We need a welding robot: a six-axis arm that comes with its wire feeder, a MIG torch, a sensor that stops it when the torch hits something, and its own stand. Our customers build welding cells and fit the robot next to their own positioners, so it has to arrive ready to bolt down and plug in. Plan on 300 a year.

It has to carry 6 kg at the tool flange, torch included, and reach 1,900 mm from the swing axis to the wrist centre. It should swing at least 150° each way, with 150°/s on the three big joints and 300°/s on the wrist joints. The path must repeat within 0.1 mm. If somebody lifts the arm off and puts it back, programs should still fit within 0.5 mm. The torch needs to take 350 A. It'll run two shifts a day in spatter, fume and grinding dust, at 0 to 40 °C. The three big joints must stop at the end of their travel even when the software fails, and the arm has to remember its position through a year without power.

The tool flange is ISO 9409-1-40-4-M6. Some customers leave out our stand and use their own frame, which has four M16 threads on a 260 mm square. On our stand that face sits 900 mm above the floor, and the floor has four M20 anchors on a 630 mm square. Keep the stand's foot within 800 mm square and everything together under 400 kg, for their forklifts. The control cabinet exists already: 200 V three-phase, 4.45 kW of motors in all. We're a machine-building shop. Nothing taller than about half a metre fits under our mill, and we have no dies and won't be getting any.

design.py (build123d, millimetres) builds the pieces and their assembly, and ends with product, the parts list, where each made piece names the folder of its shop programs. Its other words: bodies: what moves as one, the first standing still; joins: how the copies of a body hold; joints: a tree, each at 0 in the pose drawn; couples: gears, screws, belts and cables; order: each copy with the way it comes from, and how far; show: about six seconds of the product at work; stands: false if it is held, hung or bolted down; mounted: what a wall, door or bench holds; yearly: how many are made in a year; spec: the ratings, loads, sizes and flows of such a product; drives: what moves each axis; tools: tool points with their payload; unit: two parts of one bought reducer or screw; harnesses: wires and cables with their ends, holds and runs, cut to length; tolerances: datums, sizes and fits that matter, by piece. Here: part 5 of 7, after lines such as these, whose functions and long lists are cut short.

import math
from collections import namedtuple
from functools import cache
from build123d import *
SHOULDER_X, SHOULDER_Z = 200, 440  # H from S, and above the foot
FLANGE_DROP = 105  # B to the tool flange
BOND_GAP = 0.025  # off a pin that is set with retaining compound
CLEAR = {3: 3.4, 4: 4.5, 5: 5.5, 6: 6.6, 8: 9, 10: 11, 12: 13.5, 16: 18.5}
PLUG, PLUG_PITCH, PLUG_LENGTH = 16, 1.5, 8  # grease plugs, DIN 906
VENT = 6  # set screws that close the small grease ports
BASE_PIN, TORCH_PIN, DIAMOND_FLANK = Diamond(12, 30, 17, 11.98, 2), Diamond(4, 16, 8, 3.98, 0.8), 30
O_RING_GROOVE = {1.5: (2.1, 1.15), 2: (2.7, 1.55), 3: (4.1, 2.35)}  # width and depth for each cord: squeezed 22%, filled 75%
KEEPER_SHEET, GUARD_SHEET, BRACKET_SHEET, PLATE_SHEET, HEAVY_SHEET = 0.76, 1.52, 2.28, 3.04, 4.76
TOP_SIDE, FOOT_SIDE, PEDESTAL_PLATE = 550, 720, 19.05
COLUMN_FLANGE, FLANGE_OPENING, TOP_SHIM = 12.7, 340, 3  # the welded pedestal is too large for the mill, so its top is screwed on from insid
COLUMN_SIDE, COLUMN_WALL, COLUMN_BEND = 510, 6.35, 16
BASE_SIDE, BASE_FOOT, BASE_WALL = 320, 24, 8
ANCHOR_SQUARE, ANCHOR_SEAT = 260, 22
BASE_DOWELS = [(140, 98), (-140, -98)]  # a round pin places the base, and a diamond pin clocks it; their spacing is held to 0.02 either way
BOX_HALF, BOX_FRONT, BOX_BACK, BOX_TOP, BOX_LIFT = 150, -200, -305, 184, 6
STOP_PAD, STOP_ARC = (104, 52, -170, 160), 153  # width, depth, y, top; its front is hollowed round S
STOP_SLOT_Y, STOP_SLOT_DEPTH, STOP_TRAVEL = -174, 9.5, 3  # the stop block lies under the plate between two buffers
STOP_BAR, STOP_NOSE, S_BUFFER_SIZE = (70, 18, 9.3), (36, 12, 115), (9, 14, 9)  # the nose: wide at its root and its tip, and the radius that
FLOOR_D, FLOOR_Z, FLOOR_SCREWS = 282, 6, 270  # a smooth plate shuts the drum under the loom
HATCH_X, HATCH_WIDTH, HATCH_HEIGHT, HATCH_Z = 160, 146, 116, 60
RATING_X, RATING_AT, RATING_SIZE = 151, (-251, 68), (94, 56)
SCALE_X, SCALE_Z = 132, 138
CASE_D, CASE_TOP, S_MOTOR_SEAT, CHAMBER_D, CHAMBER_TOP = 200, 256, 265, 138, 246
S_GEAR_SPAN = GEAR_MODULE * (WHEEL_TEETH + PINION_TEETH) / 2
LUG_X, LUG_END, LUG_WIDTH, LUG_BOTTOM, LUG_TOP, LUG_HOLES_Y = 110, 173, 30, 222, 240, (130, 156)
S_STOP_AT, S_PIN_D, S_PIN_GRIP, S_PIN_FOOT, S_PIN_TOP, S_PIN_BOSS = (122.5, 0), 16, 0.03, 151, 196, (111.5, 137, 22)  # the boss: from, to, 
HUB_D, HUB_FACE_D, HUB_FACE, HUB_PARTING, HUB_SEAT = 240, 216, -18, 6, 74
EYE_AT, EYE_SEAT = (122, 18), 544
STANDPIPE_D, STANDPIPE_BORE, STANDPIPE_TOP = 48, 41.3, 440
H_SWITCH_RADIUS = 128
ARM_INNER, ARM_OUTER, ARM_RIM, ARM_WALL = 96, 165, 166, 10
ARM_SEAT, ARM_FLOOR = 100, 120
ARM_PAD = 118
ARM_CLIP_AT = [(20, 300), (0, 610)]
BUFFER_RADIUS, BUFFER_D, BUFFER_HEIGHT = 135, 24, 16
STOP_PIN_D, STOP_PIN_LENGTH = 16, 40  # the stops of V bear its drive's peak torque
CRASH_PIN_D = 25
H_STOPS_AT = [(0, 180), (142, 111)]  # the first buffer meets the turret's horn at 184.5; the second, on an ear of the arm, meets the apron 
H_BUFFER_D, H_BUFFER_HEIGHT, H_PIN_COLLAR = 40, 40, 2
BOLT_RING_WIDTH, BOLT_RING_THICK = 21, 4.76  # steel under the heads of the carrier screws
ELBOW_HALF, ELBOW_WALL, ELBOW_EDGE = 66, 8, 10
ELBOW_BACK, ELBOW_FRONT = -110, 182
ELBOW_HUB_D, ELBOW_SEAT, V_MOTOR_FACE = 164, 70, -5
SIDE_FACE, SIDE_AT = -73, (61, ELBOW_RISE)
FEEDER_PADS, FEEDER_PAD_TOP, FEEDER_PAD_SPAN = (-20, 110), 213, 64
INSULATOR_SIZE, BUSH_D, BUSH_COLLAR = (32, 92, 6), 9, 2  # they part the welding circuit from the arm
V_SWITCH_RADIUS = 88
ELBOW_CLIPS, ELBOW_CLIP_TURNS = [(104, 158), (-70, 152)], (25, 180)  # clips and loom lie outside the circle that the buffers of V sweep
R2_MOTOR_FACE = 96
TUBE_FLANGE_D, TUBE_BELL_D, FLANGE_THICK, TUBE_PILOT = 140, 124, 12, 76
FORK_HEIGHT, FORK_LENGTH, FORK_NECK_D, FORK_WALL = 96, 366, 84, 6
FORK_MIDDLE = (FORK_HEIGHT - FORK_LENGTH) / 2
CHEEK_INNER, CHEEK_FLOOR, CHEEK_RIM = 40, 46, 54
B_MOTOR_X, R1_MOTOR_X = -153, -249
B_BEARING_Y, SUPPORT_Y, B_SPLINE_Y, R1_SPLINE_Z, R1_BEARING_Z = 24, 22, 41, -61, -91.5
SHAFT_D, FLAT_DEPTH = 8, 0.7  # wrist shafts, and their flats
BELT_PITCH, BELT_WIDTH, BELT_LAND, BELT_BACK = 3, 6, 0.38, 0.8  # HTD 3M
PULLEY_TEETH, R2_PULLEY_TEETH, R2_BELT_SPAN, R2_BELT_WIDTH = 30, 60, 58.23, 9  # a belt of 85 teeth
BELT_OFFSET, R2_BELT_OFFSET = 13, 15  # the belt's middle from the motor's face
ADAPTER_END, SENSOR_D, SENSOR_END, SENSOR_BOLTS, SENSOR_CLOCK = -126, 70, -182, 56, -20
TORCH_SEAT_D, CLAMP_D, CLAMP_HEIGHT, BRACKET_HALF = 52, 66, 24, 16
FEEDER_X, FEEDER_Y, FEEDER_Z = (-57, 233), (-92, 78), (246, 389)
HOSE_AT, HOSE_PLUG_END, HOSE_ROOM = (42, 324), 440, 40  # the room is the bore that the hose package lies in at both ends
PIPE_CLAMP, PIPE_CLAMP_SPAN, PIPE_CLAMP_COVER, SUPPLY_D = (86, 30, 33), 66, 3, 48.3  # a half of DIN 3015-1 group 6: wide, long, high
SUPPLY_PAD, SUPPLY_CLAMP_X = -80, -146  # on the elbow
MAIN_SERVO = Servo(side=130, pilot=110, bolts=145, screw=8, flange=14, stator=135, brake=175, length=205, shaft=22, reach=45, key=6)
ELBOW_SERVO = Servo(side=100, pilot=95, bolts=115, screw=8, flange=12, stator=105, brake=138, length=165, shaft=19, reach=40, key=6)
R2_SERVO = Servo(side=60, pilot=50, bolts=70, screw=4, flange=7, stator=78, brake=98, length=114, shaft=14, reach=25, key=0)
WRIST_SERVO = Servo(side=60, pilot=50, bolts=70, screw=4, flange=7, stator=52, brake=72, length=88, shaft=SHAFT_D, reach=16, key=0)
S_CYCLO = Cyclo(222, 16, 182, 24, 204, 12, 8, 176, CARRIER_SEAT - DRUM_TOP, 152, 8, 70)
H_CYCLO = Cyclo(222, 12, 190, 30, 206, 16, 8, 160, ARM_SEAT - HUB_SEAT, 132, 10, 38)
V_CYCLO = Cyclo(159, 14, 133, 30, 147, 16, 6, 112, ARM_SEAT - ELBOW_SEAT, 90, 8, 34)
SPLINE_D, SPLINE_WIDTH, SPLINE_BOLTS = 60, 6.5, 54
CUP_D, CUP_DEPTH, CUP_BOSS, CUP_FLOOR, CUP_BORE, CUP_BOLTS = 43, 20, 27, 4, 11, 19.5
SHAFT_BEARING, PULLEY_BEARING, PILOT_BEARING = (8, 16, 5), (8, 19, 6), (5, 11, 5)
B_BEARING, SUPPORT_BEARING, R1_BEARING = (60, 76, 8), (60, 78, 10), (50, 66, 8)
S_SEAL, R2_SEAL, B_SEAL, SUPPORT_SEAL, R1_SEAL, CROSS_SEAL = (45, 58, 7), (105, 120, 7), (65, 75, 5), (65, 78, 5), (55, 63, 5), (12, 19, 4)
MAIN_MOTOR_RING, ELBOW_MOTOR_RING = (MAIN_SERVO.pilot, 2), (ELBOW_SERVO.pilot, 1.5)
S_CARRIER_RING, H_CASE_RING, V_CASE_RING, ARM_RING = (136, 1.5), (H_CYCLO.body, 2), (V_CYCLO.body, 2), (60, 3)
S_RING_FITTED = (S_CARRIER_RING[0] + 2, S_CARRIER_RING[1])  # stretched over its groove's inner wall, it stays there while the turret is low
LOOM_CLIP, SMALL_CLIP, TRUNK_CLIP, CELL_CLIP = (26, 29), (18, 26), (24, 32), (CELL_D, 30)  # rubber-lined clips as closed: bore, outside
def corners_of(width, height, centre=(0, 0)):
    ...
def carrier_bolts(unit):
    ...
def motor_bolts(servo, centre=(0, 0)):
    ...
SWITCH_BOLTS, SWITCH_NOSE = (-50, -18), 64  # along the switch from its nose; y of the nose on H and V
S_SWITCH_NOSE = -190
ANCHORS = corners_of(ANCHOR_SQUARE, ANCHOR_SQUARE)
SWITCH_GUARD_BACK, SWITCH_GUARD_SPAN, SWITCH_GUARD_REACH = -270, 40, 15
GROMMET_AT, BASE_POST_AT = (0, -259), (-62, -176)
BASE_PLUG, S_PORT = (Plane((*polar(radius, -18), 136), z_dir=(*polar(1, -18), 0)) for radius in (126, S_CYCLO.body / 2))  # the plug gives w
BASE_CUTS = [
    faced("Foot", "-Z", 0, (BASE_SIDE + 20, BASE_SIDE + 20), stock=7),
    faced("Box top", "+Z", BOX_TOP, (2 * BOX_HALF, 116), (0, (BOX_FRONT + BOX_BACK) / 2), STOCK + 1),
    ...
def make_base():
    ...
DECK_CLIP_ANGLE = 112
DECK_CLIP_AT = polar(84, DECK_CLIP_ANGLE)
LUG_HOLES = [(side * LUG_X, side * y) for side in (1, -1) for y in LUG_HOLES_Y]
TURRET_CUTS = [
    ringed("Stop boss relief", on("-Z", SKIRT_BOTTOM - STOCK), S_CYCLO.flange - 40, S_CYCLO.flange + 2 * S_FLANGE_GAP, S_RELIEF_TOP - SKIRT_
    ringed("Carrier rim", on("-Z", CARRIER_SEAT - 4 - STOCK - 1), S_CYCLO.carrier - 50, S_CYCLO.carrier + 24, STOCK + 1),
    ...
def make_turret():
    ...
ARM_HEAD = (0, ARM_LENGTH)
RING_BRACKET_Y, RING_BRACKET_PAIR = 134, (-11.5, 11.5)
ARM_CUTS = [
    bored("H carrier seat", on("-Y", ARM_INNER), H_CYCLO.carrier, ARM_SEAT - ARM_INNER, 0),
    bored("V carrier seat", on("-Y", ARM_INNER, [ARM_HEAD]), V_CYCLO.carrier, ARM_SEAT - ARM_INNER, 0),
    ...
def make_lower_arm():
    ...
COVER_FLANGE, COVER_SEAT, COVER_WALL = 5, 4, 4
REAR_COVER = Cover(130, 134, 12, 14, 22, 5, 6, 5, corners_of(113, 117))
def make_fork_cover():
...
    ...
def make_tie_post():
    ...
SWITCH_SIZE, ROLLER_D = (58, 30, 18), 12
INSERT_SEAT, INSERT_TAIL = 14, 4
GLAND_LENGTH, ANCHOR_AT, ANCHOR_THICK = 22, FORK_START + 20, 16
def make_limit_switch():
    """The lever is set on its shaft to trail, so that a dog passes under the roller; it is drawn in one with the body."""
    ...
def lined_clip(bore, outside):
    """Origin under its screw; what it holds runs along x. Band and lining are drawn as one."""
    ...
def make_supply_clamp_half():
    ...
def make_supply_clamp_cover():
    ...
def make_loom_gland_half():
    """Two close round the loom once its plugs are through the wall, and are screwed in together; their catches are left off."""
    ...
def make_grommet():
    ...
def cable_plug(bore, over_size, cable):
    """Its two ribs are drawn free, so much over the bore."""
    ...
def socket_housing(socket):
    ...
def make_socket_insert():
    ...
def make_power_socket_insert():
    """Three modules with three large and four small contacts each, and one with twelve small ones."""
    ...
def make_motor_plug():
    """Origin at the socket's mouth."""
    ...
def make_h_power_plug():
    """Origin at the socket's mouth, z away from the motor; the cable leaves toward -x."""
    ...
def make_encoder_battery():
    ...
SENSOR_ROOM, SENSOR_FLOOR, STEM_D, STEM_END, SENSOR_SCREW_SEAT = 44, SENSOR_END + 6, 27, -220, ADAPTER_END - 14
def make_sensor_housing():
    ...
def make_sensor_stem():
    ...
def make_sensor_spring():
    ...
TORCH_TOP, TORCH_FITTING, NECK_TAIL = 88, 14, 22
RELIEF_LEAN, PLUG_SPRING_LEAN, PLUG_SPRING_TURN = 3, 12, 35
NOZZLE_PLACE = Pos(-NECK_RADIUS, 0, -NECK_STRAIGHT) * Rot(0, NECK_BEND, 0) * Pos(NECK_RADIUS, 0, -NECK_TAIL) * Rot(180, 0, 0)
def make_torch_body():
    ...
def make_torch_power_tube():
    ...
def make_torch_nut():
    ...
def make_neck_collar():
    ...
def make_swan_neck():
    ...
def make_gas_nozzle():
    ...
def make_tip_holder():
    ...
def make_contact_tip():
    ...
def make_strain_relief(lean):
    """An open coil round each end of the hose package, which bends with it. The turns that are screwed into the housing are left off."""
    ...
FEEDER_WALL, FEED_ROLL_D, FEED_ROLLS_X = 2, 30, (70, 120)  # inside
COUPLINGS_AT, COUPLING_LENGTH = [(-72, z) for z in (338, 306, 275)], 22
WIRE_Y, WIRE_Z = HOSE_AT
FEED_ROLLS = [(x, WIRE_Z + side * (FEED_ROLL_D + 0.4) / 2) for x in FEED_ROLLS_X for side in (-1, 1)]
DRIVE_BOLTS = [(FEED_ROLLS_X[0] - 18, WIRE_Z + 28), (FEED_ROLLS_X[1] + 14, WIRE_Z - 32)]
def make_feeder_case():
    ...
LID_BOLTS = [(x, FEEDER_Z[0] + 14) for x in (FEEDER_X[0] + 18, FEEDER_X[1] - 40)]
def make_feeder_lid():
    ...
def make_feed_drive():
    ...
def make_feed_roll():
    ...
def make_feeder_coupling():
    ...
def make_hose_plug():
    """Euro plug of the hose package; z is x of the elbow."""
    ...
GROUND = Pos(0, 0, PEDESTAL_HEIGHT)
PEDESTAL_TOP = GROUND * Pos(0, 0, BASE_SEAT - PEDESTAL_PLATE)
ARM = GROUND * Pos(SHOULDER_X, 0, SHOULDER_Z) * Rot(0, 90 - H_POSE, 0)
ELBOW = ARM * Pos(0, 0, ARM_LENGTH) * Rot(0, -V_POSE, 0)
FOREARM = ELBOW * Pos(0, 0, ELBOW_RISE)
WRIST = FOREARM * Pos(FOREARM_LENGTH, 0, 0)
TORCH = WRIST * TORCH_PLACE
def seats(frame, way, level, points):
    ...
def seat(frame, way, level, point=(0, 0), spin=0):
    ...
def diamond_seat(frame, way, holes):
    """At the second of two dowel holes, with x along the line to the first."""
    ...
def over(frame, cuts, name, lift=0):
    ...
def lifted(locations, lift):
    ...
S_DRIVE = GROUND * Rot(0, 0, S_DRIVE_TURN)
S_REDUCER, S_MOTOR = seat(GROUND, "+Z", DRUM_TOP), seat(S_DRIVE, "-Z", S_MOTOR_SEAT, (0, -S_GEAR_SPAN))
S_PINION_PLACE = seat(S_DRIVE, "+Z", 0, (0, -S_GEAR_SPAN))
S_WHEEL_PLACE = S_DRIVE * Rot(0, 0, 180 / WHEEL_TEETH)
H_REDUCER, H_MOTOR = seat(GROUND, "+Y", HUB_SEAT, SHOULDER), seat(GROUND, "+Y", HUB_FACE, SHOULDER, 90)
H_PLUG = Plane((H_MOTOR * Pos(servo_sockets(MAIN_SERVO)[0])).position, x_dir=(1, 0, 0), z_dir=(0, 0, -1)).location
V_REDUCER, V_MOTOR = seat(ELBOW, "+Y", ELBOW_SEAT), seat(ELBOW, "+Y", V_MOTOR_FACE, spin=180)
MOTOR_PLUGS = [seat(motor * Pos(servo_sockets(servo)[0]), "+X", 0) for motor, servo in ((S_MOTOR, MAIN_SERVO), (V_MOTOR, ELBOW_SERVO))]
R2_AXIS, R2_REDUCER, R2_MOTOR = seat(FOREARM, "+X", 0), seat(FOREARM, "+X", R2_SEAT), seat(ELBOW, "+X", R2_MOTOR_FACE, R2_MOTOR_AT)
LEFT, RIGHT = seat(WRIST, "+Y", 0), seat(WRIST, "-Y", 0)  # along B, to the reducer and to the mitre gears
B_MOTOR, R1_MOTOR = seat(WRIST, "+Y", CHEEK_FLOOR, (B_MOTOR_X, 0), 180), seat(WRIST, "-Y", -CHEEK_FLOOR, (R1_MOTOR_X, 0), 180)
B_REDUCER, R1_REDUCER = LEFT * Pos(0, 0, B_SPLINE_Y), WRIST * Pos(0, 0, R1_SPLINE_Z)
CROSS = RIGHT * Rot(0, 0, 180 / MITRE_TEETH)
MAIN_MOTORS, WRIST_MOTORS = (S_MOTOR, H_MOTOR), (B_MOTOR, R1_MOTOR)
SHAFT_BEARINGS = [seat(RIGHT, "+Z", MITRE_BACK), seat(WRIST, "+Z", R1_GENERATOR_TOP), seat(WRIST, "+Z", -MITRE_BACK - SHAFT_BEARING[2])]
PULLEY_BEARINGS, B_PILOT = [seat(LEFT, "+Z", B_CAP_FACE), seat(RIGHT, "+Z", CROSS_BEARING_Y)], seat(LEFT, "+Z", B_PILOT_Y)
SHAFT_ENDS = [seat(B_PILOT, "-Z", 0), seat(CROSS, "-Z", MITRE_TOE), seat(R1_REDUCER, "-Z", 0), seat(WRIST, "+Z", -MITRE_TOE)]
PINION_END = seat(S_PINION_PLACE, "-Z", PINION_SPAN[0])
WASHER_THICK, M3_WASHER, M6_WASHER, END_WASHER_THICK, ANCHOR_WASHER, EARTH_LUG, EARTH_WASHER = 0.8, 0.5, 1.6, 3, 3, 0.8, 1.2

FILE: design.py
STOP_SLOT = seat(GROUND, "+Z", STOP_PAD[3] - STOP_SLOT_DEPTH, (0, STOP_SLOT_Y))
PANEL = seat(GROUND, "-Y", BOX_BACK)
BOARD = seat(PANEL, "-Z", PLATE_SHEET - STANDOFF, BOARD_AT)
SOCKETS = seats(PANEL, "+Z", PLATE_SHEET, [socket.at for socket in PANEL_SOCKETS])
EARTHS = over(GROUND, BASE_CUTS, "Earth points")
BATTERY_CLIP = seat(PANEL, "-Z", 0, BATTERY_CLIP_AT)
SIDE, REAR = seat(ELBOW, "-Y", SIDE_FACE, SIDE_AT), seat(FOREARM, "-X", ELBOW_BACK)
GLAND = ELBOW * GLAND_SEAT.location
FORK_COVERS = [seat(WRIST, way, level, (FORK_MIDDLE, 0)) for way, level in (("+Y", CHEEK_RIM), ("-Y", -CHEEK_RIM))]
FEEDER_BRACKET = seat(ELBOW, "+Z", FEEDER_BRACKET_Z, (FEEDER_BRACKET_X, 0), -90)
FEEDER_BUSHES = seats(ELBOW, "+Z", FEEDER_BRACKET_Z + PLATE_SHEET, FEEDER_PAD_BOLTS)
SUPPLY_CLAMP = seat(ELBOW, "+Z", WIRE_Z - PIPE_CLAMP[2], (SUPPLY_CLAMP_X, WIRE_Y), 90)
COUPLINGS = seats(ELBOW, "+X", FEEDER_X[1], COUPLINGS_AT) + seats(ELBOW, "-X", FEEDER_X[0], COUPLINGS_AT[1:])
RING_BRACKETS = [seat(ARM * Rot(0, angle, 0), "+X", ARM_PAD, (RING_BRACKET_Y, offset), 90) for angle, offsets in ((0, [0]), (90, RING_BRACKET_PAIR)) for offset in offsets]
SWITCHES = [seat(GROUND, "+Z", BOX_TOP, (0, S_SWITCH_NOSE), 90), seat(GROUND, "-X", SHOULDER_X - H_SWITCH_RADIUS, (SWITCH_NOSE, SHOULDER_Z)),
            seat(ELBOW, "-Z", -V_SWITCH_RADIUS, (0, SWITCH_NOSE), -90)]
MAST_CLIP = seat(S_DRIVE, "+X", MAST_X + MAST_SPACER, (CLIP_OFFSET, MAST_CLIP_Z), 90)
CLIPS = [seat(GROUND, "+Z", CASE_TOP, DECK_CLIP_AT, DECK_CLIP_ANGLE - 90), seat(GROUND, "+Z", LUG_TOP, LUG_HOLES[0], 8),
         *[seat(ARM, "+Y", ARM_RIM, p, 90) for p in ARM_CLIP_AT], *[seat(ELBOW, "+Y", ELBOW_HALF, p, spin) for p, spin in zip(ELBOW_CLIPS, ELBOW_CLIP_TURNS)], seat(REAR, "+Z", REAR_COVER.height, spin=-45)]
TRAY = seat(GROUND, "+Z", H_GUARD_LOW)
V_STOPS = over(ARM, ARM_CUTS, "Stop pins")
H_STOPS, H_STOP_ENDS = seats(ARM, "-Y", ARM_INNER, H_STOPS_AT), seats(ARM, "+Y", ARM_OUTER, H_STOPS_AT)
GREASE_PLUGS = [GROUND * BASE_PLUG.location, *[place for name in ("H grease vent", "H grease outlets", "S grease inlet") for place in over(GROUND, TURRET_CUTS, name)],
                *over(ELBOW, ELBOW_CUTS, "Grease outlets", -1), *over(WRIST, WRIST_CUTS, "Grease inlet"), *over(ARM, ARM_CUTS, "Grease inlets")]
VENTS = [GROUND * S_PORT.offset(-0.5).location, *over(WRIST, WRIST_CUTS, "Grease outlet", -0.2), *over(WRIST, R1_HOUSING.cuts, "Grease outlet"),
         *over(WRIST, TOOL_FLANGE.cuts, "Grease inlet"), *over(LEFT, B_CAP.cuts, "Grease inlet", 2.5)]
SLOT_WASHERS = [*[place for side in ("+Y", "-Y") for place in over(WRIST, FORK_CUTS, "Motor plate " + side, PLATE_SHEET)], *seats(ELBOW, "-X", R2_MOTOR_FACE, R2_SLOTS)]
M6_WASHERS = [*over(R2_AXIS, R2_HUB.cuts, "Tube", FLANGE_THICK), *over(FOREARM, TUBE_CUTS, "Fork", FLANGE_THICK), *lifted(FEEDER_BUSHES, BUSH_COLLAR)]

# ---------------------------------------------------------------- Dowel pins: body, diameter, length, the piece that they are pressed into, where their inner ends lie
# They are m6 in H7, and are drawn at their nominal size
DOWELS = {
    "Base dowel": ("base", BASE_PIN.d, BASE_PIN.length, "Pedestal top-1", seats(GROUND, "+Z", -BASE_PIN.grip, BASE_DOWELS[:1])),
    "Dog dowel": ("turret", 12, 40, "Turret-1", over(GROUND, TURRET_CUTS, "Dog dowels", -32)),
    "Hub dowel": ("forearm", 6, 12, "R2 hub-1", over(R2_AXIS, R2_HUB.cuts, "Dowel", -6)),
    "Fork dowel": ("forearm", 6, 16, "Forearm tube-1", over(FOREARM, TUBE_CUTS, "Fork dowel", -10)),
    "Trunnion dowel": ("forearm", 3, 10, "Wrist fork-1", over(WRIST, FORK_CUTS, "Trunnion dowels", -6)),
    "Cup hub dowel": ("wrist", 4, 12, "Wrist body-1", over(WRIST, WRIST_CUTS, "Cup hub dowels", -9)),
    "B cup dowel": ("wrist", 4, 16, "B cup hub-1", over(LEFT, B_HUB.cuts, "Cup dowels", -5)),
    "R1 housing dowel": ("wrist", 3, 12, "Wrist body-1", over(WRIST, WRIST_CUTS, "R1 dowel", -6)),
    "R1 cup dowel": ("flange", 4, 16, "Tool flange-1", over(WRIST, TOOL_FLANGE.cuts, "Cup dowels", -8)),
    "Tool dowel": ("flange", 6, 16, "Tool flange-1", over(WRIST, ADAPTER.cuts, "Dowel", -8)),
    "Tang dowel": ("flange", 4, 20, "Torch arm-1", seats(WRIST, "+Y", -10, TANG_DOWELS[:1])),
    "Lap dowel": ("flange", 4, 16, "Torch arm-1", seats(TORCH, "+Y", -8, LAP_DOWELS[:1])),
    "Torch key": ("flange", 4, 10, "Torch clamp-1", over(TORCH, TORCH_CLAMP_CUTS, "Torch key", -10)),
}

# ---------------------------------------------------------------- Socket cap screws: body, thread, length, where their heads bear
# Those of the joints are class 12.9. All are set with medium thread locker, which also seals the holes that go through.
FASTENINGS = {
    "pedestal top": ("base", 10, 25, over(PEDESTAL_TOP, PEDESTAL_TOP_CUTS, "Column", TOP_SHIM + COLUMN_FLANGE)),
    "anchors": ("base", 16, 45, seats(GROUND, "+Z", ANCHOR_SEAT + ANCHOR_WASHER, ANCHORS)),
    "S case": ("base", 8, 30, over(GROUND, BASE_CUTS, "Reducer", S_CYCLO.thick)),
    "hatch": ("base", 5, 10, over(GROUND, BASE_CUTS, "Hatch", BRACKET_SHEET)),
    "rating plate": ("base", 3, 6, over(GROUND, BASE_CUTS, "Rating plate", 0.76)),
    "zero plate": ("base", 4, 8, over(GROUND, BASE_CUTS, "Scale", GUARD_SHEET)),
    "drum floor": ("base", 4, 8, over(GROUND, BASE_CUTS, "Floor", GUARD_SHEET)),
    "connector plate": ("base", 5, 10, over(GROUND, BASE_CUTS, "Connector plate", PLATE_SHEET)),
    "hood": ("base", 6, 12, over(GROUND, BASE_CUTS, "Hood", BRACKET_SHEET + M6_WASHER)),
    "switch guard": ("base", 4, 8, over(GROUND, BASE_CUTS, "Switch guard", GUARD_SHEET)),
    "S switch": ("base", 4, 25, over(GROUND, BASE_CUTS, "Switch", SWITCH_SIZE[2])),
    "base post": ("base", 5, 16, over(GROUND, BASE_CUTS, "Tie post")),
    "sockets": ("base", 4, 10, over(PANEL, CONNECTOR_PLATE_CUTS, "Sockets", 4)),
    "inserts": ("base", 3, 10, [head for place, socket in zip(SOCKETS, PANEL_SOCKETS) for head in seats(place, "+Z", INSERT_SEAT + 3, corners_of(*socket.insert_bolts))]),
    "earth": ("base", 5, 10, lifted(EARTHS, EARTH_LUG + EARTH_WASHER)),
    "board": ("base", 3, 6, seats(BOARD, "+Z", BOARD_THICK, corners_of(*BOARD_BOLTS))),
    "battery": ("base", 6, 12, [BATTERY_CLIP * Pos(0, 0, CLIP_FOOT)]),
    "S wheel": ("S input", 5, 40, over(S_WHEEL_PLACE, S_WHEEL.cuts, "Screws")),
    "S pinion": ("S rotor", 6, 20, [PINION_END * Pos(0, 0, END_WASHER_THICK)]),
    "S carrier": ("turret", 8, 90, over(GROUND, TURRET_CUTS, "Carrier", S_CYCLO.face + S_CYCLO.depth)),
    "S motor": ("turret", 8, 30, over(GROUND, TURRET_CUTS, "S motor", MAIN_SERVO.flange)),
    "S guard": ("turret", 5, 10, over(GROUND, TURRET_CUTS, "S guard", GUARD_SHEET)),
    "dog": ("turret", 6, 20, over(GROUND, TURRET_CUTS, "Dog", DOG_THICK - 6)),
    "mast": ("turret", 5, 12, over(GROUND, TURRET_CUTS, "Cable mast", HEAVY_SHEET)),
    "mast clip": ("turret", 6, 20, [MAST_CLIP * Pos(0, 0, CLIP_FOOT)]),
    "deck clips": ("turret", 6, 14, lifted(CLIPS[:2], CLIP_FOOT)),
    "H case": ("turret", 8, 30, over(GROUND, TURRET_CUTS, "Reducer", H_CYCLO.thick)),
    "H motor": ("turret", 8, 30, over(GROUND, TURRET_CUTS, "H motor", MAIN_SERVO.flange)),
    "H switch": ("turret", 4, 25, over(GROUND, TURRET_CUTS, "Switch", SWITCH_SIZE[2])),
    "H guard": ("turret", 6, 12, over(GROUND, TURRET_CUTS, "H guard", GUARD_SHEET)),
    "tray": ("turret", 5, 6, over(TRAY, TRAY_CUTS, "Guard", GUARD_SHEET)),
    "H input gear": ("H rotor", 6, 80, [H_MOTOR * Pos(0, 0, input_gear_end(MAIN_SERVO))]),
    "H carrier": ("lower arm", 10, 45, seats(ARM, "+Y", ARM_FLOOR + BOLT_RING_THICK, carrier_bolts(H_CYCLO))),
    "V carrier": ("lower arm", 8, 40, seats(ARM, "+Y", ARM_FLOOR + BOLT_RING_THICK, moved(carrier_bolts(V_CYCLO), ARM_HEAD))),
    "H stop pin": ("lower arm", 6, 20, lifted(H_STOP_ENDS, END_WASHER_THICK)),
    "ring brackets": ("lower arm", 6, 12, over(ARM, ARM_CUTS, "Ring brackets", BRACKET_SHEET)),
    "H ring": ("lower arm", 4, 8, seats(ARM, "+Y", RING_Y + RING_THICK + BRACKET_SHEET, H_RING_BOLTS)),
    "V ring": ("lower arm", 4, 30, over(ARM, ARM_CUTS, "V ring", ARM_INNER - RING_Y)),
    "arm covers": ("lower arm", 4, 10, over(ARM, ARM_CUTS, "Hub cover", GUARD_SHEET) + over(ARM, ARM_CUTS, "Head cover", GUARD_SHEET)),
    "arm clips": ("lower arm", 6, 14, over(ARM, ARM_CUTS, "Clips", CLIP_FOOT)),
    "V case": ("elbow", 6, 30, over(ELBOW, ELBOW_CUTS, "Reducer", V_CYCLO.thick)),
    "V motor": ("elbow", 8, 25, over(ELBOW, ELBOW_CUTS, "V motor", ELBOW_SERVO.flange)),
    "V guard": ("elbow", 6, 12, over(ELBOW, ELBOW_CUTS, "V guard", GUARD_SHEET)),
    "V switch": ("elbow", 4, 25, over(ELBOW, ELBOW_CUTS, "Switch", SWITCH_SIZE[2])),
    "V input gear": ("V rotor", 6, 70, [V_MOTOR * Pos(0, 0, input_gear_end(ELBOW_SERVO))]),
    "elbow clips": ("elbow", 6, 12, over(ELBOW, ELBOW_CUTS, "Clips", CLIP_FOOT)),
    "elbow post": ("elbow", 5, 16, over(ELBOW, ELBOW_CUTS, "Tie post")),
    "R2 reducer": ("elbow", 5, 30, over(R2_AXIS, R2_SEAL_RING.cuts, "Heads", -R2_CASE_SINK)),
    "R2 motor": ("elbow", 4, 10, over(ELBOW, R2_PLATE_CUTS, "Heads", -4)),
    "R2 motor posts": ("elbow", 4, 30, over(ELBOW, ELBOW_CUTS, "R2 motor posts", R2_POST_SIZE[1] - 4)),
    "R2 motor plate": ("elbow", 4, 16, lifted(SLOT_WASHERS[8:], WASHER_THICK)),
    "side cover": ("elbow", 4, 12, over(ELBOW, ELBOW_CUTS, "Side cover", COVER_SEAT)),
    "rear cover": ("elbow", 5, 12, over(ELBOW, ELBOW_CUTS, "Rear cover", COVER_SEAT)),
    "rear clip": ("elbow", 6, 14, over(REAR, REAR_COVER_CUTS, "Clip", CLIP_FOOT)),
    "feeder bracket": ("elbow", 6, 25, lifted(M6_WASHERS[16:], M6_WASHER)),
    "supply bracket": ("elbow", 6, 16, over(ELBOW, ELBOW_CUTS, "Supply bracket", HEAVY_SHEET)),
    "supply clamp": ("elbow", 6, 80, seats(SUPPLY_CLAMP, "+Z", 2 * PIPE_CLAMP[2] + PIPE_CLAMP_COVER, PIPE_CLAMP_BOLTS)),
    "feeder": ("elbow", 5, 8, over(FEEDER_BRACKET, FEEDER_BRACKET_CUTS, "Feeder", FEEDER_WALL)),
    "feed drive": ("elbow", 5, 12, seats(ELBOW, "+Y", FEEDER_Y[1], DRIVE_BOLTS)),
    "feed rolls": ("elbow", 5, 25, seats(ELBOW, "-Y", WIRE_Y - 6, FEED_ROLLS)),
    "feeder lid": ("elbow", 5, 8, seats(ELBOW, "-Y", FEEDER_Y[0], LID_BOLTS)),
    "R2 pulley": ("R2 input", 4, 16, over(R2_AXIS, R2_PULLEY.cuts, "Screws")),
    "R2 hub": ("forearm", 5, 25, over(R2_AXIS, R2_HUB.cuts, "Heads", -R2_HUB_SINK)),
    "R2 sleeve": ("forearm", 3, 8, over(R2_AXIS, R2_SLEEVE.cuts, "Hub")),
    "tube": ("forearm", 6, 25, lifted(M6_WASHERS[:8], M6_WASHER)),
    "fork": ("forearm", 6, 25, lifted(M6_WASHERS[8:16], M6_WASHER)),
    "left trunnion": ("forearm", 4, 10, over(LEFT, TRUNNION.cuts, "Fork")),
    "right trunnion": ("forearm", 4, 10, over(RIGHT, SUPPORT_TRUNNION.cuts, "Fork")),
    "B inner ring": ("forearm", 3, 12, over(LEFT, TRUNNION.cuts, "Heads", -INNER_CLAMP_SINK)),
    "B spline": ("forearm", 3, 16, over(LEFT, B_CAP.cuts, "Spline")),

    "B motor": ("forearm", 4, 10, seats(B_MOTOR, "+Z", PLATE_SHEET, motor_bolts(WRIST_SERVO))),
    "R1 motor": ("forearm", 4, 10, seats(R1_MOTOR, "+Z", PLATE_SHEET, motor_bolts(WRIST_SERVO))),
    "B motor plate": ("forearm", 4, 10, over(WRIST, FORK_CUTS, "Motor plate +Y", PLATE_SHEET + WASHER_THICK)),
    "R1 motor plate": ("forearm", 4, 10, over(WRIST, FORK_CUTS, "Motor plate -Y", PLATE_SHEET + WASHER_THICK)),
    "left cover": ("forearm", 4, 12, over(WRIST, FORK_CUTS, "Cover +Y", COVER_SEAT)),
    "right cover": ("forearm", 4, 12, over(WRIST, FORK_CUTS, "Cover -Y", COVER_SEAT)),
    "B generator": ("B input", 3, 8, [SHAFT_ENDS[0] * Pos(0, 0, M3_WASHER)]),
    "cross gear": ("cross shaft", 3, 8, [SHAFT_ENDS[1] * Pos(0, 0, WASHER_THICK)]),
    "R1 generator": ("R1 input", 3, 8, [SHAFT_ENDS[2] * Pos(0, 0, WASHER_THICK)]),
    "R1 gear": ("R1 input", 3, 8, [SHAFT_ENDS[3] * Pos(0, 0, WASHER_THICK)]),
    "B hub": ("wrist", 3, 10, over(LEFT, B_HUB.cuts, "Wrist body")),
    "B retainer": ("wrist", 3, 12, over(LEFT, B_RETAINER.cuts, "Heads", -RETAINER_SINK)),
    "B cup": ("wrist", 4, 20, over(LEFT, B_RING.cuts, "Cup")),
    "cross cartridge": ("wrist", 3, 10, over(RIGHT, CROSS_CARTRIDGE.cuts, "Wrist body")),
    "R1 cartridge": ("wrist", 3, 10, over(WRIST, R1_CARTRIDGE.cuts, "Wrist body")),
    "R1 spline": ("wrist", 3, 12, over(WRIST, R1_CARRIER.cuts, "Spline", SPLINE_WIDTH)),
    "R1 housing": ("wrist", 4, 20, over(WRIST, WRIST_CUTS, "R1 housing", R1_CARRIER_PLATE + R1_EAR)),
    "R1 cup": ("flange", 4, 14, over(WRIST, CLAMP_DISC.cuts, "Cup", CUP_FLOOR)),
    "adapter": ("flange", 6, 20, over(WRIST, TOOL_FLANGE.cuts, "Tool", -FLANGE_DROP - ADAPTER_BOLT_SEAT)),
    "sensor": ("flange", 4, 20, over(WRIST, ADAPTER.cuts, "Sensor", ADAPTER_END - SENSOR_SCREW_SEAT)),
    "tang": ("flange", 5, 25, over(WRIST, TORCH_ARM_CUTS, "Tang")),
    "lap": ("flange", 5, 25, over(TORCH, TORCH_CLAMP_CUTS, "Arm") + seats(TORCH, "+Y", BRACKET_HALF, LAP_BOLTS[1:])),
    "pinch": ("flange", 5, 30, over(TORCH, TORCH_CLAMP_CUTS, "Pinch")),
}
SCREWS, SCREW_NAMES = {}, {}
for fastening, (_, thread, length, heads) in FASTENINGS.items():
    of_size = SCREWS.setdefault((thread, length), [])
    SCREW_NAMES[fastening] = [f"Screw M{thread}x{length}-{len(of_size) + k + 1}" for k in range(len(heads))]
    of_size += heads


def screws(d, length):
    return copies(cap_screw(d, length), SCREWS[d, length])


def dowels(name):
    _, d, length, _, ends = DOWELS[name]
    return copies(sleeve(0, d, 0, length, d / 10), ends)


def copies(piece, locations):
    return [place * piece for place in locations]


def o_rings(ring, frame, cuts, *names):
    """In the middle of their grooves, drawn free."""
    return copies(o_ring(*ring), [place for name in names for place in over(frame, cuts, name + " O-ring", -O_RING_GROOVE[ring[1]][1] / 2)])


def behind(frame, cuts, name, thickness):
    """The far side of a sheet, at the holes of a named cut."""
    return [seat(place, "-Z", 0) for place in over(frame, cuts, name, -thickness)]


def set_screws(d, servo, motors):
    return copies(socket_plug(d, SET_SCREW_LENGTH, d / 2), [seat(motor, "+X", servo.shaft / 2 - FLAT_DEPTH + SET_SCREW_LENGTH, (0, SET_SCREW_Z)) for motor in motors])


def bearings_of(servo, motors):
    return copies(servo_bearing(servo), [motor * Pos(0, 0, z) for motor in motors for z in (-servo.flange, -servo.stator)])


if __name__ == "__main__":
    assembly = Compound(children=[
        Location() * make_pedestal_foot(),  # Pedestal foot-1
        *copies(make_column_half(), [Rot(0, 0, a) * seat(Location(), "+X", COLUMN_SIDE / 2 - COLUMN_WALL, (0, PEDESTAL_PLATE)) for a in (0, 180)]),  # Column half
        Pos(0, 0, PEDESTAL_PLATE + COLUMN_HEIGHT) * make_column_flange(),  # Column flange-1
        *copies(sleeve(CLEAR[10], 36, 0, TOP_SHIM), over(PEDESTAL_TOP, PEDESTAL_TOP_CUTS, "Column")),  # Levelling shim
        PEDESTAL_TOP * make_pedestal_top(),  # Pedestal top-1

        GROUND * make_base(),  # Base-1
        seat(GROUND, "+X", HATCH_X) * make_hatch_plate(),  # Hatch plate-1
        seat(GROUND, "+X", RATING_X) * make_rating_plate(),  # Rating plate-1
        seat(GROUND, "+X", SCALE_X) * make_zero_plate(),  # Zero plate-1
        seat(GROUND, "+Z", STOP_PAD[3]) * make_stop_plate(),  # Stop plate-1
        STOP_SLOT * make_stop_block(),  # Stop block-1
        *copies(make_stop_plate_screw(), over(GROUND, BASE_CUTS, "Stop plate", PLATE_SHEET)),  # Stop plate screw
        seat(GROUND, "+Z", 0, S_STOP_AT) * make_s_stop_pin(),  # S stop pin-1
        *copies(make_s_stop_buffer(), [STOP_SLOT * Pos(side * (STOP_BAR[0] + S_BUFFER_SIZE[0]) / 2, 0) for side in (-1, 1)]),  # S stop buffer
        seat(GROUND, "-Z", FLOOR_Z) * make_drum_floor(),  # Drum floor-1
        *copies(sleeve(5.3, 11, 0, EARTH_WASHER), lifted(EARTHS, EARTH_LUG)),  # Earth washer
        *copies(sleeve(6.4, 18, 0, M6_WASHER), over(GROUND, BASE_CUTS, "Hood", BRACKET_SHEET)),  # Hood washer
        PANEL * make_connector_plate(),  # Connector plate-1
        seat(GROUND, "+Z", BOX_TOP) * make_connector_hood(),  # Connector hood-1
        seat(GROUND, "-Y", SWITCH_GUARD_BACK + GUARD_SHEET, (0, BOX_TOP)) * make_switch_guard(),  # Switch guard-1
        seat(GROUND, "+Z", BOX_TOP, GROMMET_AT) * make_grommet(),  # Grommet-1
        SOCKETS[0] * socket_housing(SIGNAL_SOCKET),  # Socket housing-1
        SOCKETS[1] * socket_housing(POWER_SOCKET),  # Power socket housing-1
        SOCKETS[0] * make_socket_insert(),  # Socket insert-1
        SOCKETS[1] * make_power_socket_insert(),  # Power socket insert-1
        *copies(sleeve(3, 4.2, 0, STANDOFF), seats(PANEL, "-Z", PLATE_SHEET, corners_of(*BOARD_BOLTS, BOARD_AT))),  # Board standoff
        BOARD * make_battery_board(),  # Battery board-1
        BATTERY_CLIP * lined_clip(*CELL_CLIP),  # Battery clip-1
        seat(BATTERY_CLIP, "+X", 0, (CLIP_OFFSET, CELL_CLIP[1] / 2)) * make_encoder_battery(),  # Encoder battery-1
        seat(PANEL, "-Z", PLATE_SHEET, EARTH_STUD_AT) * sleeve(0, 5, 0, 12),  # Earth stud-1
        seat(PANEL, "-Z", -EARTH_LUG, EARTH_STUD_AT) * make_earth_nut(),  # Earth nut-1

        S_REDUCER * cyclo_case(S_CYCLO),  # S reducer case-1
        S_REDUCER * cyclo_carrier(S_CYCLO),  # S reducer carrier-1
        S_WHEEL_PLACE * make_s_eccentric_shaft(),  # S eccentric shaft-1
        seat(S_REDUCER, "+Z", -S_CYCLO.depth) * lip_seal(*S_SEAL),  # S sleeve seal-1
        S_WHEEL_PLACE * make_s_gear_wheel(),  # S gear wheel-1
        S_PINION_PLACE * make_s_pinion(),  # S pinion-1
        PINION_END * sleeve(6.4, 30, 0, END_WASHER_THICK),  # Pinion washer-1
        GROUND * make_turret(),  # Turret-1
        GROUND * make_s_cable_sleeve(),  # S cable sleeve-1
        GROUND * make_s_cable_liner(),  # S cable liner-1
        GROUND * make_s_standpipe(),  # S standpipe-1
        seat(GROUND, "-Z", STANDPIPE_TOP) * cable_plug(STANDPIPE_BORE, 1.6, TRUNK_CLIP[0]),  # Standpipe plug-1
        GROUND * make_stop_dog(),  # Stop dog-1
        seat(S_DRIVE, "+Z", CASE_TOP) * make_cable_mast(),  # Cable mast-1
        seat(GROUND, "+Z", EYE_SEAT, EYE_AT) * make_lifting_eye(),  # Lifting eye-1
        *copies(servo_housing(MAIN_SERVO), MAIN_MOTORS),  # Main motor housing
        *copies(servo_stator(MAIN_SERVO), MAIN_MOTORS),  # Main motor stator
        *copies(servo_rotor(MAIN_SERVO), MAIN_MOTORS),  # Main motor rotor
        *bearings_of(MAIN_SERVO, MAIN_MOTORS),  # Main motor bearing
        *copies(servo_brake(MAIN_SERVO), MAIN_MOTORS),  # Main motor brake
        *copies(servo_encoder(MAIN_SERVO), MAIN_MOTORS),  # Main motor encoder
        seat(S_DRIVE, "-Y", GUARD_SHEET - S_GEAR_SPAN - S_GUARD_HALF, (0, S_MOTOR_SEAT)) * make_s_motor_guard(),  # S motor guard-1
        seat(GROUND, "+X", TRAY_FRONT) * make_h_motor_guard(),  # H motor guard-1
        TRAY * make_guard_tray(),  # Guard tray-1

        H_PLUG * make_h_power_plug(),  # H power plug-1
        *copies(make_motor_plug(), MOTOR_PLUGS),  # Motor plug
        H_REDUCER * cyclo_case(H_CYCLO),  # H reducer case-1
        seat(ARM, "+Y", HUB_SEAT) * cyclo_carrier(H_CYCLO),  # H reducer carrier-1
        H_MOTOR * input_gear(H_CYCLO, MAIN_SERVO),  # H input gear-1
        ARM * make_lower_arm(),  # Lower arm-1
        seat(ARM, "+Y", ARM_FLOOR) * make_h_bolt_ring(),  # H bolt ring-1
        seat(ARM, "+Y", ARM_FLOOR, ARM_HEAD) * make_v_bolt_ring(),  # V bolt ring-1
        *copies(make_h_stop_pin(), H_STOPS),  # H stop pin
        *copies(sleeve(6.4, 35, 0, END_WASHER_THICK), H_STOP_ENDS),  # Stop pin washer
        *copies(buffer_sleeve(H_BUFFER_D, H_BUFFER_HEIGHT, CRASH_PIN_D), lifted(H_STOPS, H_PIN_COLLAR)),  # H stop buffer
        seat(ARM, "+Y", ARM_RIM) * make_arm_hub_cover(),  # Arm hub cover-1
        seat(ARM, "+Y", ARM_RIM, ARM_HEAD) * make_arm_head_cover(),  # Arm head cover-1
        seat(ARM, "-Y", RING_Y + RING_THICK) * make_h_dog_ring(),  # H dog ring-1
        *copies(make_ring_bracket(), RING_BRACKETS),  # Ring bracket
        seat(ARM, "-Y", RING_Y + RING_THICK, ARM_HEAD) * make_v_dog_ring(),  # V dog ring-1
        *copies(sleeve(4.3, 8, 0, RING_SPACER), over(ARM, ARM_CUTS, "V ring")),  # Ring spacer

        V_REDUCER * cyclo_case(V_CYCLO),  # V reducer case-1
        seat(ARM, "+Y", ELBOW_SEAT, ARM_HEAD) * cyclo_carrier(V_CYCLO),  # V reducer carrier-1
        V_MOTOR * input_gear(V_CYCLO, ELBOW_SERVO),  # V input gear-1
        ELBOW * make_elbow_housing(),  # Elbow housing-1
        V_MOTOR * servo_housing(ELBOW_SERVO),  # Elbow motor housing-1
        V_MOTOR * servo_stator(ELBOW_SERVO),  # Elbow motor stator-1
        V_MOTOR * servo_rotor(ELBOW_SERVO),  # Elbow motor rotor-1
        *bearings_of(ELBOW_SERVO, [V_MOTOR]),  # Elbow motor bearing
        V_MOTOR * servo_brake(ELBOW_SERVO),  # Elbow motor brake-1
        V_MOTOR * servo_encoder(ELBOW_SERVO),  # Elbow motor encoder-1
        seat(ELBOW, "+X", V_GUARD_HALF - GUARD_SHEET) * make_v_motor_guard(),  # V motor guard-1
        seat(ELBOW, "+Y", V_GUARD_END) * make_v_guard_end(),  # V guard end-1
        SIDE * make_side_cover(),  # Side cover-1
        REAR * make_rear_cover(),  # Rear cover-1
        *copies(make_loom_gland_half(), [GLAND * Rot(0, 0, a) for a in (0, 180)]),  # Loom gland half

        R2_REDUCER * make_r2_reducer_housing(),  # R2 reducer housing-1
        R2_REDUCER * make_r2_reducer_output(),  # R2 reducer output-1
        R2_REDUCER * make_r2_wave_generator(),  # R2 wave generator-1
        R2_AXIS * make_r2_pulley(),  # R2 pulley-1
        R2_MOTOR * servo_housing(R2_SERVO),  # R2 motor housing-1
        R2_MOTOR * servo_stator(R2_SERVO),  # R2 motor stator-1
        R2_MOTOR * servo_rotor(R2_SERVO),  # R2 motor rotor-1
        *bearings_of(R2_SERVO, [R2_MOTOR]),  # R2 motor bearing
        R2_MOTOR * servo_brake(R2_SERVO),  # R2 motor brake-1
        R2_MOTOR * servo_encoder(R2_SERVO),  # R2 motor encoder-1
        R2_MOTOR * motor_pulley(R2_SERVO, R2_BELT_OFFSET, R2_BELT_WIDTH, 4),  # R2 motor pulley-1
        *set_screws(4, R2_SERVO, [R2_MOTOR]),  # R2 set screw
        R2_MOTOR * Pos(0, 0, R2_BELT_OFFSET) * timing_belt(R2_BELT_SPAN, R2_PULLEY_TEETH, R2_BELT_WIDTH),  # R2 belt-1
        ELBOW * make_r2_motor_plate(),  # R2 motor plate-1
        *copies(make_r2_motor_post(), [ELBOW * Pos(x, SIDE_FACE, z) for x, z in R2_POSTS_AT]),  # R2 motor post
        R2_AXIS * make_r2_seal_ring(),  # R2 seal ring-1
        seat(FOREARM, "-X", ELBOW_FRONT) * lip_seal(*R2_SEAL),  # R2 seal-1
        R2_AXIS * make_r2_hub(),  # R2 hub-1
        R2_AXIS * make_r2_cable_sleeve(),  # R2 cable sleeve-1
        FOREARM * make_forearm_tube(),  # Forearm tube-1
        WRIST * make_wrist_fork(),  # Wrist fork-1
        seat(WRIST, "+X", ANCHOR_AT) * cable_plug(FORK_NECK_D - 2 * FORK_WALL - 4, 3.2, 11),  # Cable anchor-1
        *copies(make_fork_cover(), FORK_COVERS),  # Fork cover
        *copies(servo_housing(WRIST_SERVO), WRIST_MOTORS),  # Wrist motor housing
        *copies(servo_stator(WRIST_SERVO), WRIST_MOTORS),  # Wrist motor stator

        *copies(servo_rotor(WRIST_SERVO), WRIST_MOTORS),  # Wrist motor rotor
        *bearings_of(WRIST_SERVO, WRIST_MOTORS),  # Wrist motor bearing
        *copies(servo_brake(WRIST_SERVO), WRIST_MOTORS),  # Wrist motor brake
        *copies(servo_encoder(WRIST_SERVO), WRIST_MOTORS),  # Wrist motor encoder
        *copies(motor_pulley(WRIST_SERVO, BELT_OFFSET, BELT_WIDTH, 3), WRIST_MOTORS),  # Motor pulley
        *set_screws(3, WRIST_SERVO, WRIST_MOTORS),  # Set screw
        *copies(make_motor_plate(), WRIST_MOTORS),  # Motor plate
        *copies(sleeve(4.3, 9, 0, WASHER_THICK), SLOT_WASHERS),  # Slot washer
        seat(B_MOTOR, "+Z", BELT_OFFSET, spin=180) * timing_belt(-B_MOTOR_X, PULLEY_TEETH),  # B belt-1
        seat(R1_MOTOR, "+Z", BELT_OFFSET, spin=180) * timing_belt(-R1_MOTOR_X, PULLEY_TEETH),  # R1 belt-1

        WRIST * make_wrist_body(),  # Wrist body-1
        LEFT * make_trunnion(),  # Trunnion-1
        LEFT * make_b_bearing_hub(),  # B bearing hub-1
        seat(LEFT, "+Z", B_BEARING_Y) * inner_ring(*B_BEARING),  # B bearing inner ring-1
        seat(LEFT, "+Z", B_BEARING_Y) * outer_ring(*B_BEARING),  # B bearing outer ring-1
        LEFT * make_b_bearing_retainer(),  # B bearing retainer-1
        seat(LEFT, "-Z", WRIST_HALF) * lip_seal(*B_SEAL),  # B seal-1
        RIGHT * make_support_trunnion(),  # Support trunnion-1
        seat(RIGHT, "+Z", SUPPORT_Y) * inner_ring(*SUPPORT_BEARING),  # Support bearing inner ring-1
        seat(RIGHT, "+Z", SUPPORT_Y) * outer_ring(*SUPPORT_BEARING),  # Support bearing outer ring-1
        seat(RIGHT, "-Z", WRIST_HALF) * lip_seal(*SUPPORT_SEAL),  # Support seal-1
        B_REDUCER * make_circular_spline(),  # B circular spline-1
        B_REDUCER * make_flexspline(),  # B flexspline-1
        B_REDUCER * wave_generator(B_CAP_FACE - B_SPLINE_Y),  # B wave generator-1
        LEFT * make_b_cup_hub(),  # B cup hub-1
        LEFT * make_b_clamp_ring(),  # B clamp ring-1
        LEFT * make_b_bearing_cap(),  # B bearing cap-1
        seat(B_REDUCER, "+Z", SPLINE_WIDTH) * make_b_bearing_keeper(),  # B bearing keeper-1
        LEFT * make_b_pulley_shaft(),  # B pulley shaft-1
        RIGHT * make_cross_cartridge(),  # Cross cartridge-1
        seat(RIGHT, "-Z", CROSS_NOSE) * lip_seal(*CROSS_SEAL),  # Cross shaft seal-1
        CROSS * make_cross_pulley_shaft(),  # Cross pulley shaft-1
        LEFT * make_b_spacer(),  # B spacer-1
        RIGHT * make_cross_spacer(),  # Cross spacer-1
        *copies(make_mitre_gear(), (CROSS, seat(WRIST, "-Z", 0))),  # Mitre gear
        *copies(inner_ring(*SHAFT_BEARING), SHAFT_BEARINGS),  # Shaft bearing inner ring
        *copies(outer_ring(*SHAFT_BEARING), SHAFT_BEARINGS),  # Shaft bearing outer ring
        *copies(inner_ring(*PULLEY_BEARING), PULLEY_BEARINGS),  # Pulley bearing inner ring
        *copies(outer_ring(*PULLEY_BEARING), PULLEY_BEARINGS),  # Pulley bearing outer ring
        B_PILOT * inner_ring(*PILOT_BEARING),  # Pilot bearing inner ring-1
        B_PILOT * outer_ring(*PILOT_BEARING),  # Pilot bearing outer ring-1
        SHAFT_ENDS[0] * sleeve(3.2, 7, 0, M3_WASHER),  # Washer M3-1
        *copies(sleeve(3.2, 9, 0, WASHER_THICK), SHAFT_ENDS[1:]),  # Shaft washer
        WRIST * make_r1_cartridge(),  # R1 cartridge-1
        WRIST * make_r1_shaft(),  # R1 shaft-1
        R1_REDUCER * make_circular_spline(),  # R1 circular spline-1
        R1_REDUCER * make_flexspline(),  # R1 flexspline-1
        R1_REDUCER * wave_generator(R1_GENERATOR_TOP - R1_SPLINE_Z),  # R1 wave generator-1
        WRIST * make_r1_clamp_disc(),  # R1 clamp disc-1
        WRIST * make_r1_spline_carrier(),  # R1 spline carrier-1
        seat(WRIST, "+Z", R1_BEARING_Z) * inner_ring(*R1_BEARING),  # R1 bearing inner ring-1
        seat(WRIST, "+Z", R1_BEARING_Z) * outer_ring(*R1_BEARING),  # R1 bearing outer ring-1
        seat(WRIST, "+Z", R1_NOSE) * lip_seal(*R1_SEAL),  # R1 seal-1
        WRIST * make_r1_housing(),  # R1 housing-1
        WRIST * make_tool_flange(),  # Tool flange-1

        WRIST * make_sensor_adapter(),  # Sensor adapter-1
        WRIST * make_sensor_housing(),  # Sensor housing-1
        WRIST * make_sensor_spring(),  # Sensor spring-1
        WRIST * make_sensor_stem(),  # Sensor stem-1
        WRIST * make_torch_arm(),  # Torch arm-1
        TORCH * make_torch_clamp(),  # Torch clamp-1
        TORCH * make_torch_body(),  # Torch body-1
        TORCH * make_torch_power_tube(),  # Torch power tube-1
        TORCH * make_torch_nut(),  # Torch nut-1
        TORCH * make_neck_collar(),  # Neck collar-1
        TORCH * make_swan_neck(),  # Swan neck-1
        TORCH * NOZZLE_PLACE * make_tip_holder(),  # Tip holder-1
        TORCH * NOZZLE_PLACE * make_contact_tip(),  # Contact tip-1
        TORCH * NOZZLE_PLACE * make_gas_nozzle(),  # Gas nozzle-1
        seat(TORCH, "+Z", TORCH_TOP) * make_strain_relief(RELIEF_LEAN),  # Strain relief-1
        seat(ELBOW, "+X", HOSE_PLUG_END, HOSE_AT, PLUG_SPRING_TURN) * make_strain_relief(PLUG_SPRING_LEAN),  # Plug spring-1
        seat(ELBOW, "+X", 0, HOSE_AT) * make_hose_plug(),  # Hose plug-1
        *copies(make_feeder_insulator(), seats(ELBOW, "+Z", FEEDER_PAD_TOP, [(x, 0) for x in FEEDER_PADS])),  # Feeder insulator
        *copies(make_insulating_bush(), FEEDER_BUSHES),  # Insulating bush
        FEEDER_BRACKET * make_feeder_bracket(),  # Feeder bracket-1
        ELBOW * make_feeder_case(),  # Feeder case-1
        ELBOW * make_feeder_lid(),  # Feeder lid-1
        ELBOW * make_feed_drive(),  # Feed drive-1
        *copies(make_feed_roll(), seats(ELBOW, "+Y", WIRE_Y, FEED_ROLLS)),  # Feed roll
        *copies(make_feeder_coupling(), COUPLINGS),  # Feeder coupling
        seat(ELBOW, "+Z", FEEDER_PAD_TOP) * make_supply_bracket(),  # Supply bracket-1
        *copies(make_supply_clamp_half(), (SUPPLY_CLAMP, seat(SUPPLY_CLAMP, "-Z", 2 * PIPE_CLAMP[2]))),  # Supply clamp half
        seat(SUPPLY_CLAMP, "+Z", 2 * PIPE_CLAMP[2]) * make_supply_clamp_cover(),  # Supply clamp cover-1

        *copies(make_limit_switch(), SWITCHES),  # Limit switch
        MAST_CLIP * lined_clip(*TRUNK_CLIP),  # Mast clip-1
        MAST_CLIP * Pos(0, 0, -MAST_SPACER) * sleeve(6.4, 14, 0, MAST_SPACER),  # Mast spacer-1
        *copies(lined_clip(*LOOM_CLIP), CLIPS[:5]),  # Cable clip
        *copies(lined_clip(*SMALL_CLIP), CLIPS[5:]),  # Small cable clip
        *copies(make_tie_post(), (seat(GROUND, "+Z", BOX_LIFT + BASE_WALL, BASE_POST_AT), seat(ELBOW, "-Y", ELBOW_HALF - ELBOW_WALL, ELBOW_POST_AT))),  # Tie post
        *copies(sleeve(0, STOP_PIN_D - BOND_GAP, 0, STOP_PIN_LENGTH, 0.7), [seat(stop, "+Z", BUFFER_HEIGHT - STOP_PIN_LENGTH) for stop in V_STOPS]),  # Stop pin
        *copies(buffer_sleeve(BUFFER_D, BUFFER_HEIGHT, STOP_PIN_D), V_STOPS),  # Stop buffer
        *copies(make_b_stop_pad(), [WRIST * place for place in B_PADS]),  # B stop pad
        *dowels("Base dowel"),  # Base dowel
        diamond_seat(GROUND, "+Z", BASE_DOWELS) * diamond_pin(BASE_PIN),  # Base diamond pin-1
        *dowels("Dog dowel"),  # Dog dowel
        *dowels("Hub dowel"),  # Hub dowel
        *dowels("Fork dowel"),  # Fork dowel
        *dowels("Trunnion dowel"),  # Trunnion dowel
        *dowels("Cup hub dowel"),  # Cup hub dowel
        *dowels("B cup dowel"),  # B cup dowel
        *dowels("R1 housing dowel"),  # R1 housing dowel
        *dowels("R1 cup dowel"),  # R1 cup dowel
        *dowels("Tool dowel"),  # Tool dowel
        *dowels("Tang dowel"),  # Tang dowel
        *dowels("Lap dowel"),  # Lap dowel
        *copies(diamond_pin(TORCH_PIN), [diamond_seat(WRIST, "+Y", TANG_DOWELS), diamond_seat(TORCH, "-Y", LAP_DOWELS)]),  # Torch diamond pin
        *dowels("Torch key"),  # Torch key
        *copies(sleeve(6.4, 12, 0, M6_WASHER), M6_WASHERS),  # Washer M6
        *copies(sleeve(17, 30, 0, ANCHOR_WASHER), seats(GROUND, "+Z", ANCHOR_SEAT, ANCHORS)),  # Anchor washer
        *copies(socket_plug(PLUG, PLUG_LENGTH, 8), GREASE_PLUGS),  # Grease plug
        *copies(socket_plug(VENT, 6, 3), VENTS),  # Outlet screw
        *o_rings(S_RING_FITTED, GROUND, TURRET_CUTS, "Gear case mouth"),  # O-ring 136
        *o_rings(MAIN_MOTOR_RING, GROUND, TURRET_CUTS, "S motor pilot", "H motor pilot"),  # O-ring 110
        *o_rings(H_CASE_RING, GROUND, TURRET_CUTS, "Reducer seat"),  # O-ring 190
        *o_rings(ARM_RING, ARM, ARM_CUTS, "Carrier"),  # O-ring 60
        *o_rings(V_CASE_RING, ELBOW, ELBOW_CUTS, "Reducer seat"),  # O-ring 133
        *o_rings(ELBOW_MOTOR_RING, ELBOW, ELBOW_CUTS, "V motor pilot"),  # O-ring 95
        *copies(clinch_nut(4), behind(PANEL, CONNECTOR_PLATE_CUTS, "Sockets", PLATE_SHEET)),  # Clinch nut M4
        *copies(clinch_nut(5), behind(TRAY, TRAY_CUTS, "Guard", BRACKET_SHEET) + behind(FEEDER_BRACKET, FEEDER_BRACKET_CUTS, "Feeder", PLATE_SHEET)),  # Clinch nut M5
        seat(BATTERY_CLIP, "-Z", -PLATE_SHEET) * clinch_nut(6),  # Clinch nut M6-1
        *screws(3, 6),  # Screw M3x6
        *screws(3, 8),  # Screw M3x8
        *screws(3, 10),  # Screw M3x10
        *screws(3, 12),  # Screw M3x12
        *screws(3, 16),  # Screw M3x16
        *screws(4, 8),  # Screw M4x8
        *screws(4, 10),  # Screw M4x10
        *screws(4, 12),  # Screw M4x12
        *screws(4, 14),  # Screw M4x14
        *screws(4, 16),  # Screw M4x16
        *screws(4, 20),  # Screw M4x20
        *screws(4, 25),  # Screw M4x25
        *screws(4, 30),  # Screw M4x30
        *screws(5, 6),  # Screw M5x6
        *screws(5, 8),  # Screw M5x8
        *screws(5, 10),  # Screw M5x10
        *screws(5, 12),  # Screw M5x12
        *screws(5, 16),  # Screw M5x16
        *screws(5, 25),  # Screw M5x25
        *screws(5, 30),  # Screw M5x30
        *screws(5, 40),  # Screw M5x40
        *screws(6, 12),  # Screw M6x12
        *screws(6, 14),  # Screw M6x14
        *screws(6, 16),  # Screw M6x16
        *screws(6, 20),  # Screw M6x20
        *screws(6, 25),  # Screw M6x25
        *screws(6, 30),  # Screw M6x30
        *screws(6, 70),  # Screw M6x70
        *screws(6, 80),  # Screw M6x80
        *screws(8, 25),  # Screw M8x25
        *screws(8, 30),  # Screw M8x30
        *screws(8, 40),  # Screw M8x40
        *screws(8, 90),  # Screw M8x90
        *screws(10, 25),  # Screw M10x25
        *screws(10, 45),  # Screw M10x45
        *screws(16, 45),  # Screw M16x45
    ])


# ================================================================ Wiring
# The cabinet stands apart and plugs into the two sockets of the base; its stop circuit cuts all six amplifiers and the brake rail.
#   200 V three-phase   one amplifier an axis, power socket   S and H 9 A, peak 27 (1.5 mm2); V 5 A, peak 15 (AWG18); R2 2.6 A, peak 8, B and R1 1.3 A, peak 4 (AWG22)
#   24 V brakes         one output an axis, power socket      S and H 0.8 A, V 0.6 A, wrist 0.3 A (AWG24)
#   5 V encoders        each amplifier, signal socket         0.15 A each, with the data pair; the screen has a contact in every plug and is earthed at the amplifier
#   3.6 V backup        battery board, fused                  50 uA an encoder while the cabinet is off
#   24 V overtravel     stop circuit, signal socket           three normally closed limit switches, 20 mA
#   42 V and 24 V       welding source, supply bundle         feeder 2.5 A; the collision sensor's contact, through the hose package
# Power socket: 1 to 9 are the 40 A contacts, for the phases of S, H and V; 10 to 21 (wrist motors) and 22 to 33 (brakes) bear 10 A;
# 34 and 35 are the frame's leading earth contacts, wired to bare seats on the base and on the connector plate.
def point(frame, x=0, y=0, z=0):
    return [round(v, 2) for v in (frame * Pos(x, y, z)).position]


def way(frame, x, y, z):
    return [round(v, 4) + 0 for v in (frame * Pos(x, y, z)).position - frame.position]


def led(frame, *points):
    return [point(frame, *p) for p in points]


def end_on(copy, by, frame, at, out=(1, 0, 0), row=(0, 1, 0), **more):
    return {"on": copy, "by": by, "at": point(frame, *at), "out": way(frame, *out), "row": way(frame, *row), **more}


def hold(frame, at, along, **more):
    return {"at": point(frame, *at), "along": way(frame, *along), **more}


def run(cover, *via):
    return {"via": list(via), "cover": cover}
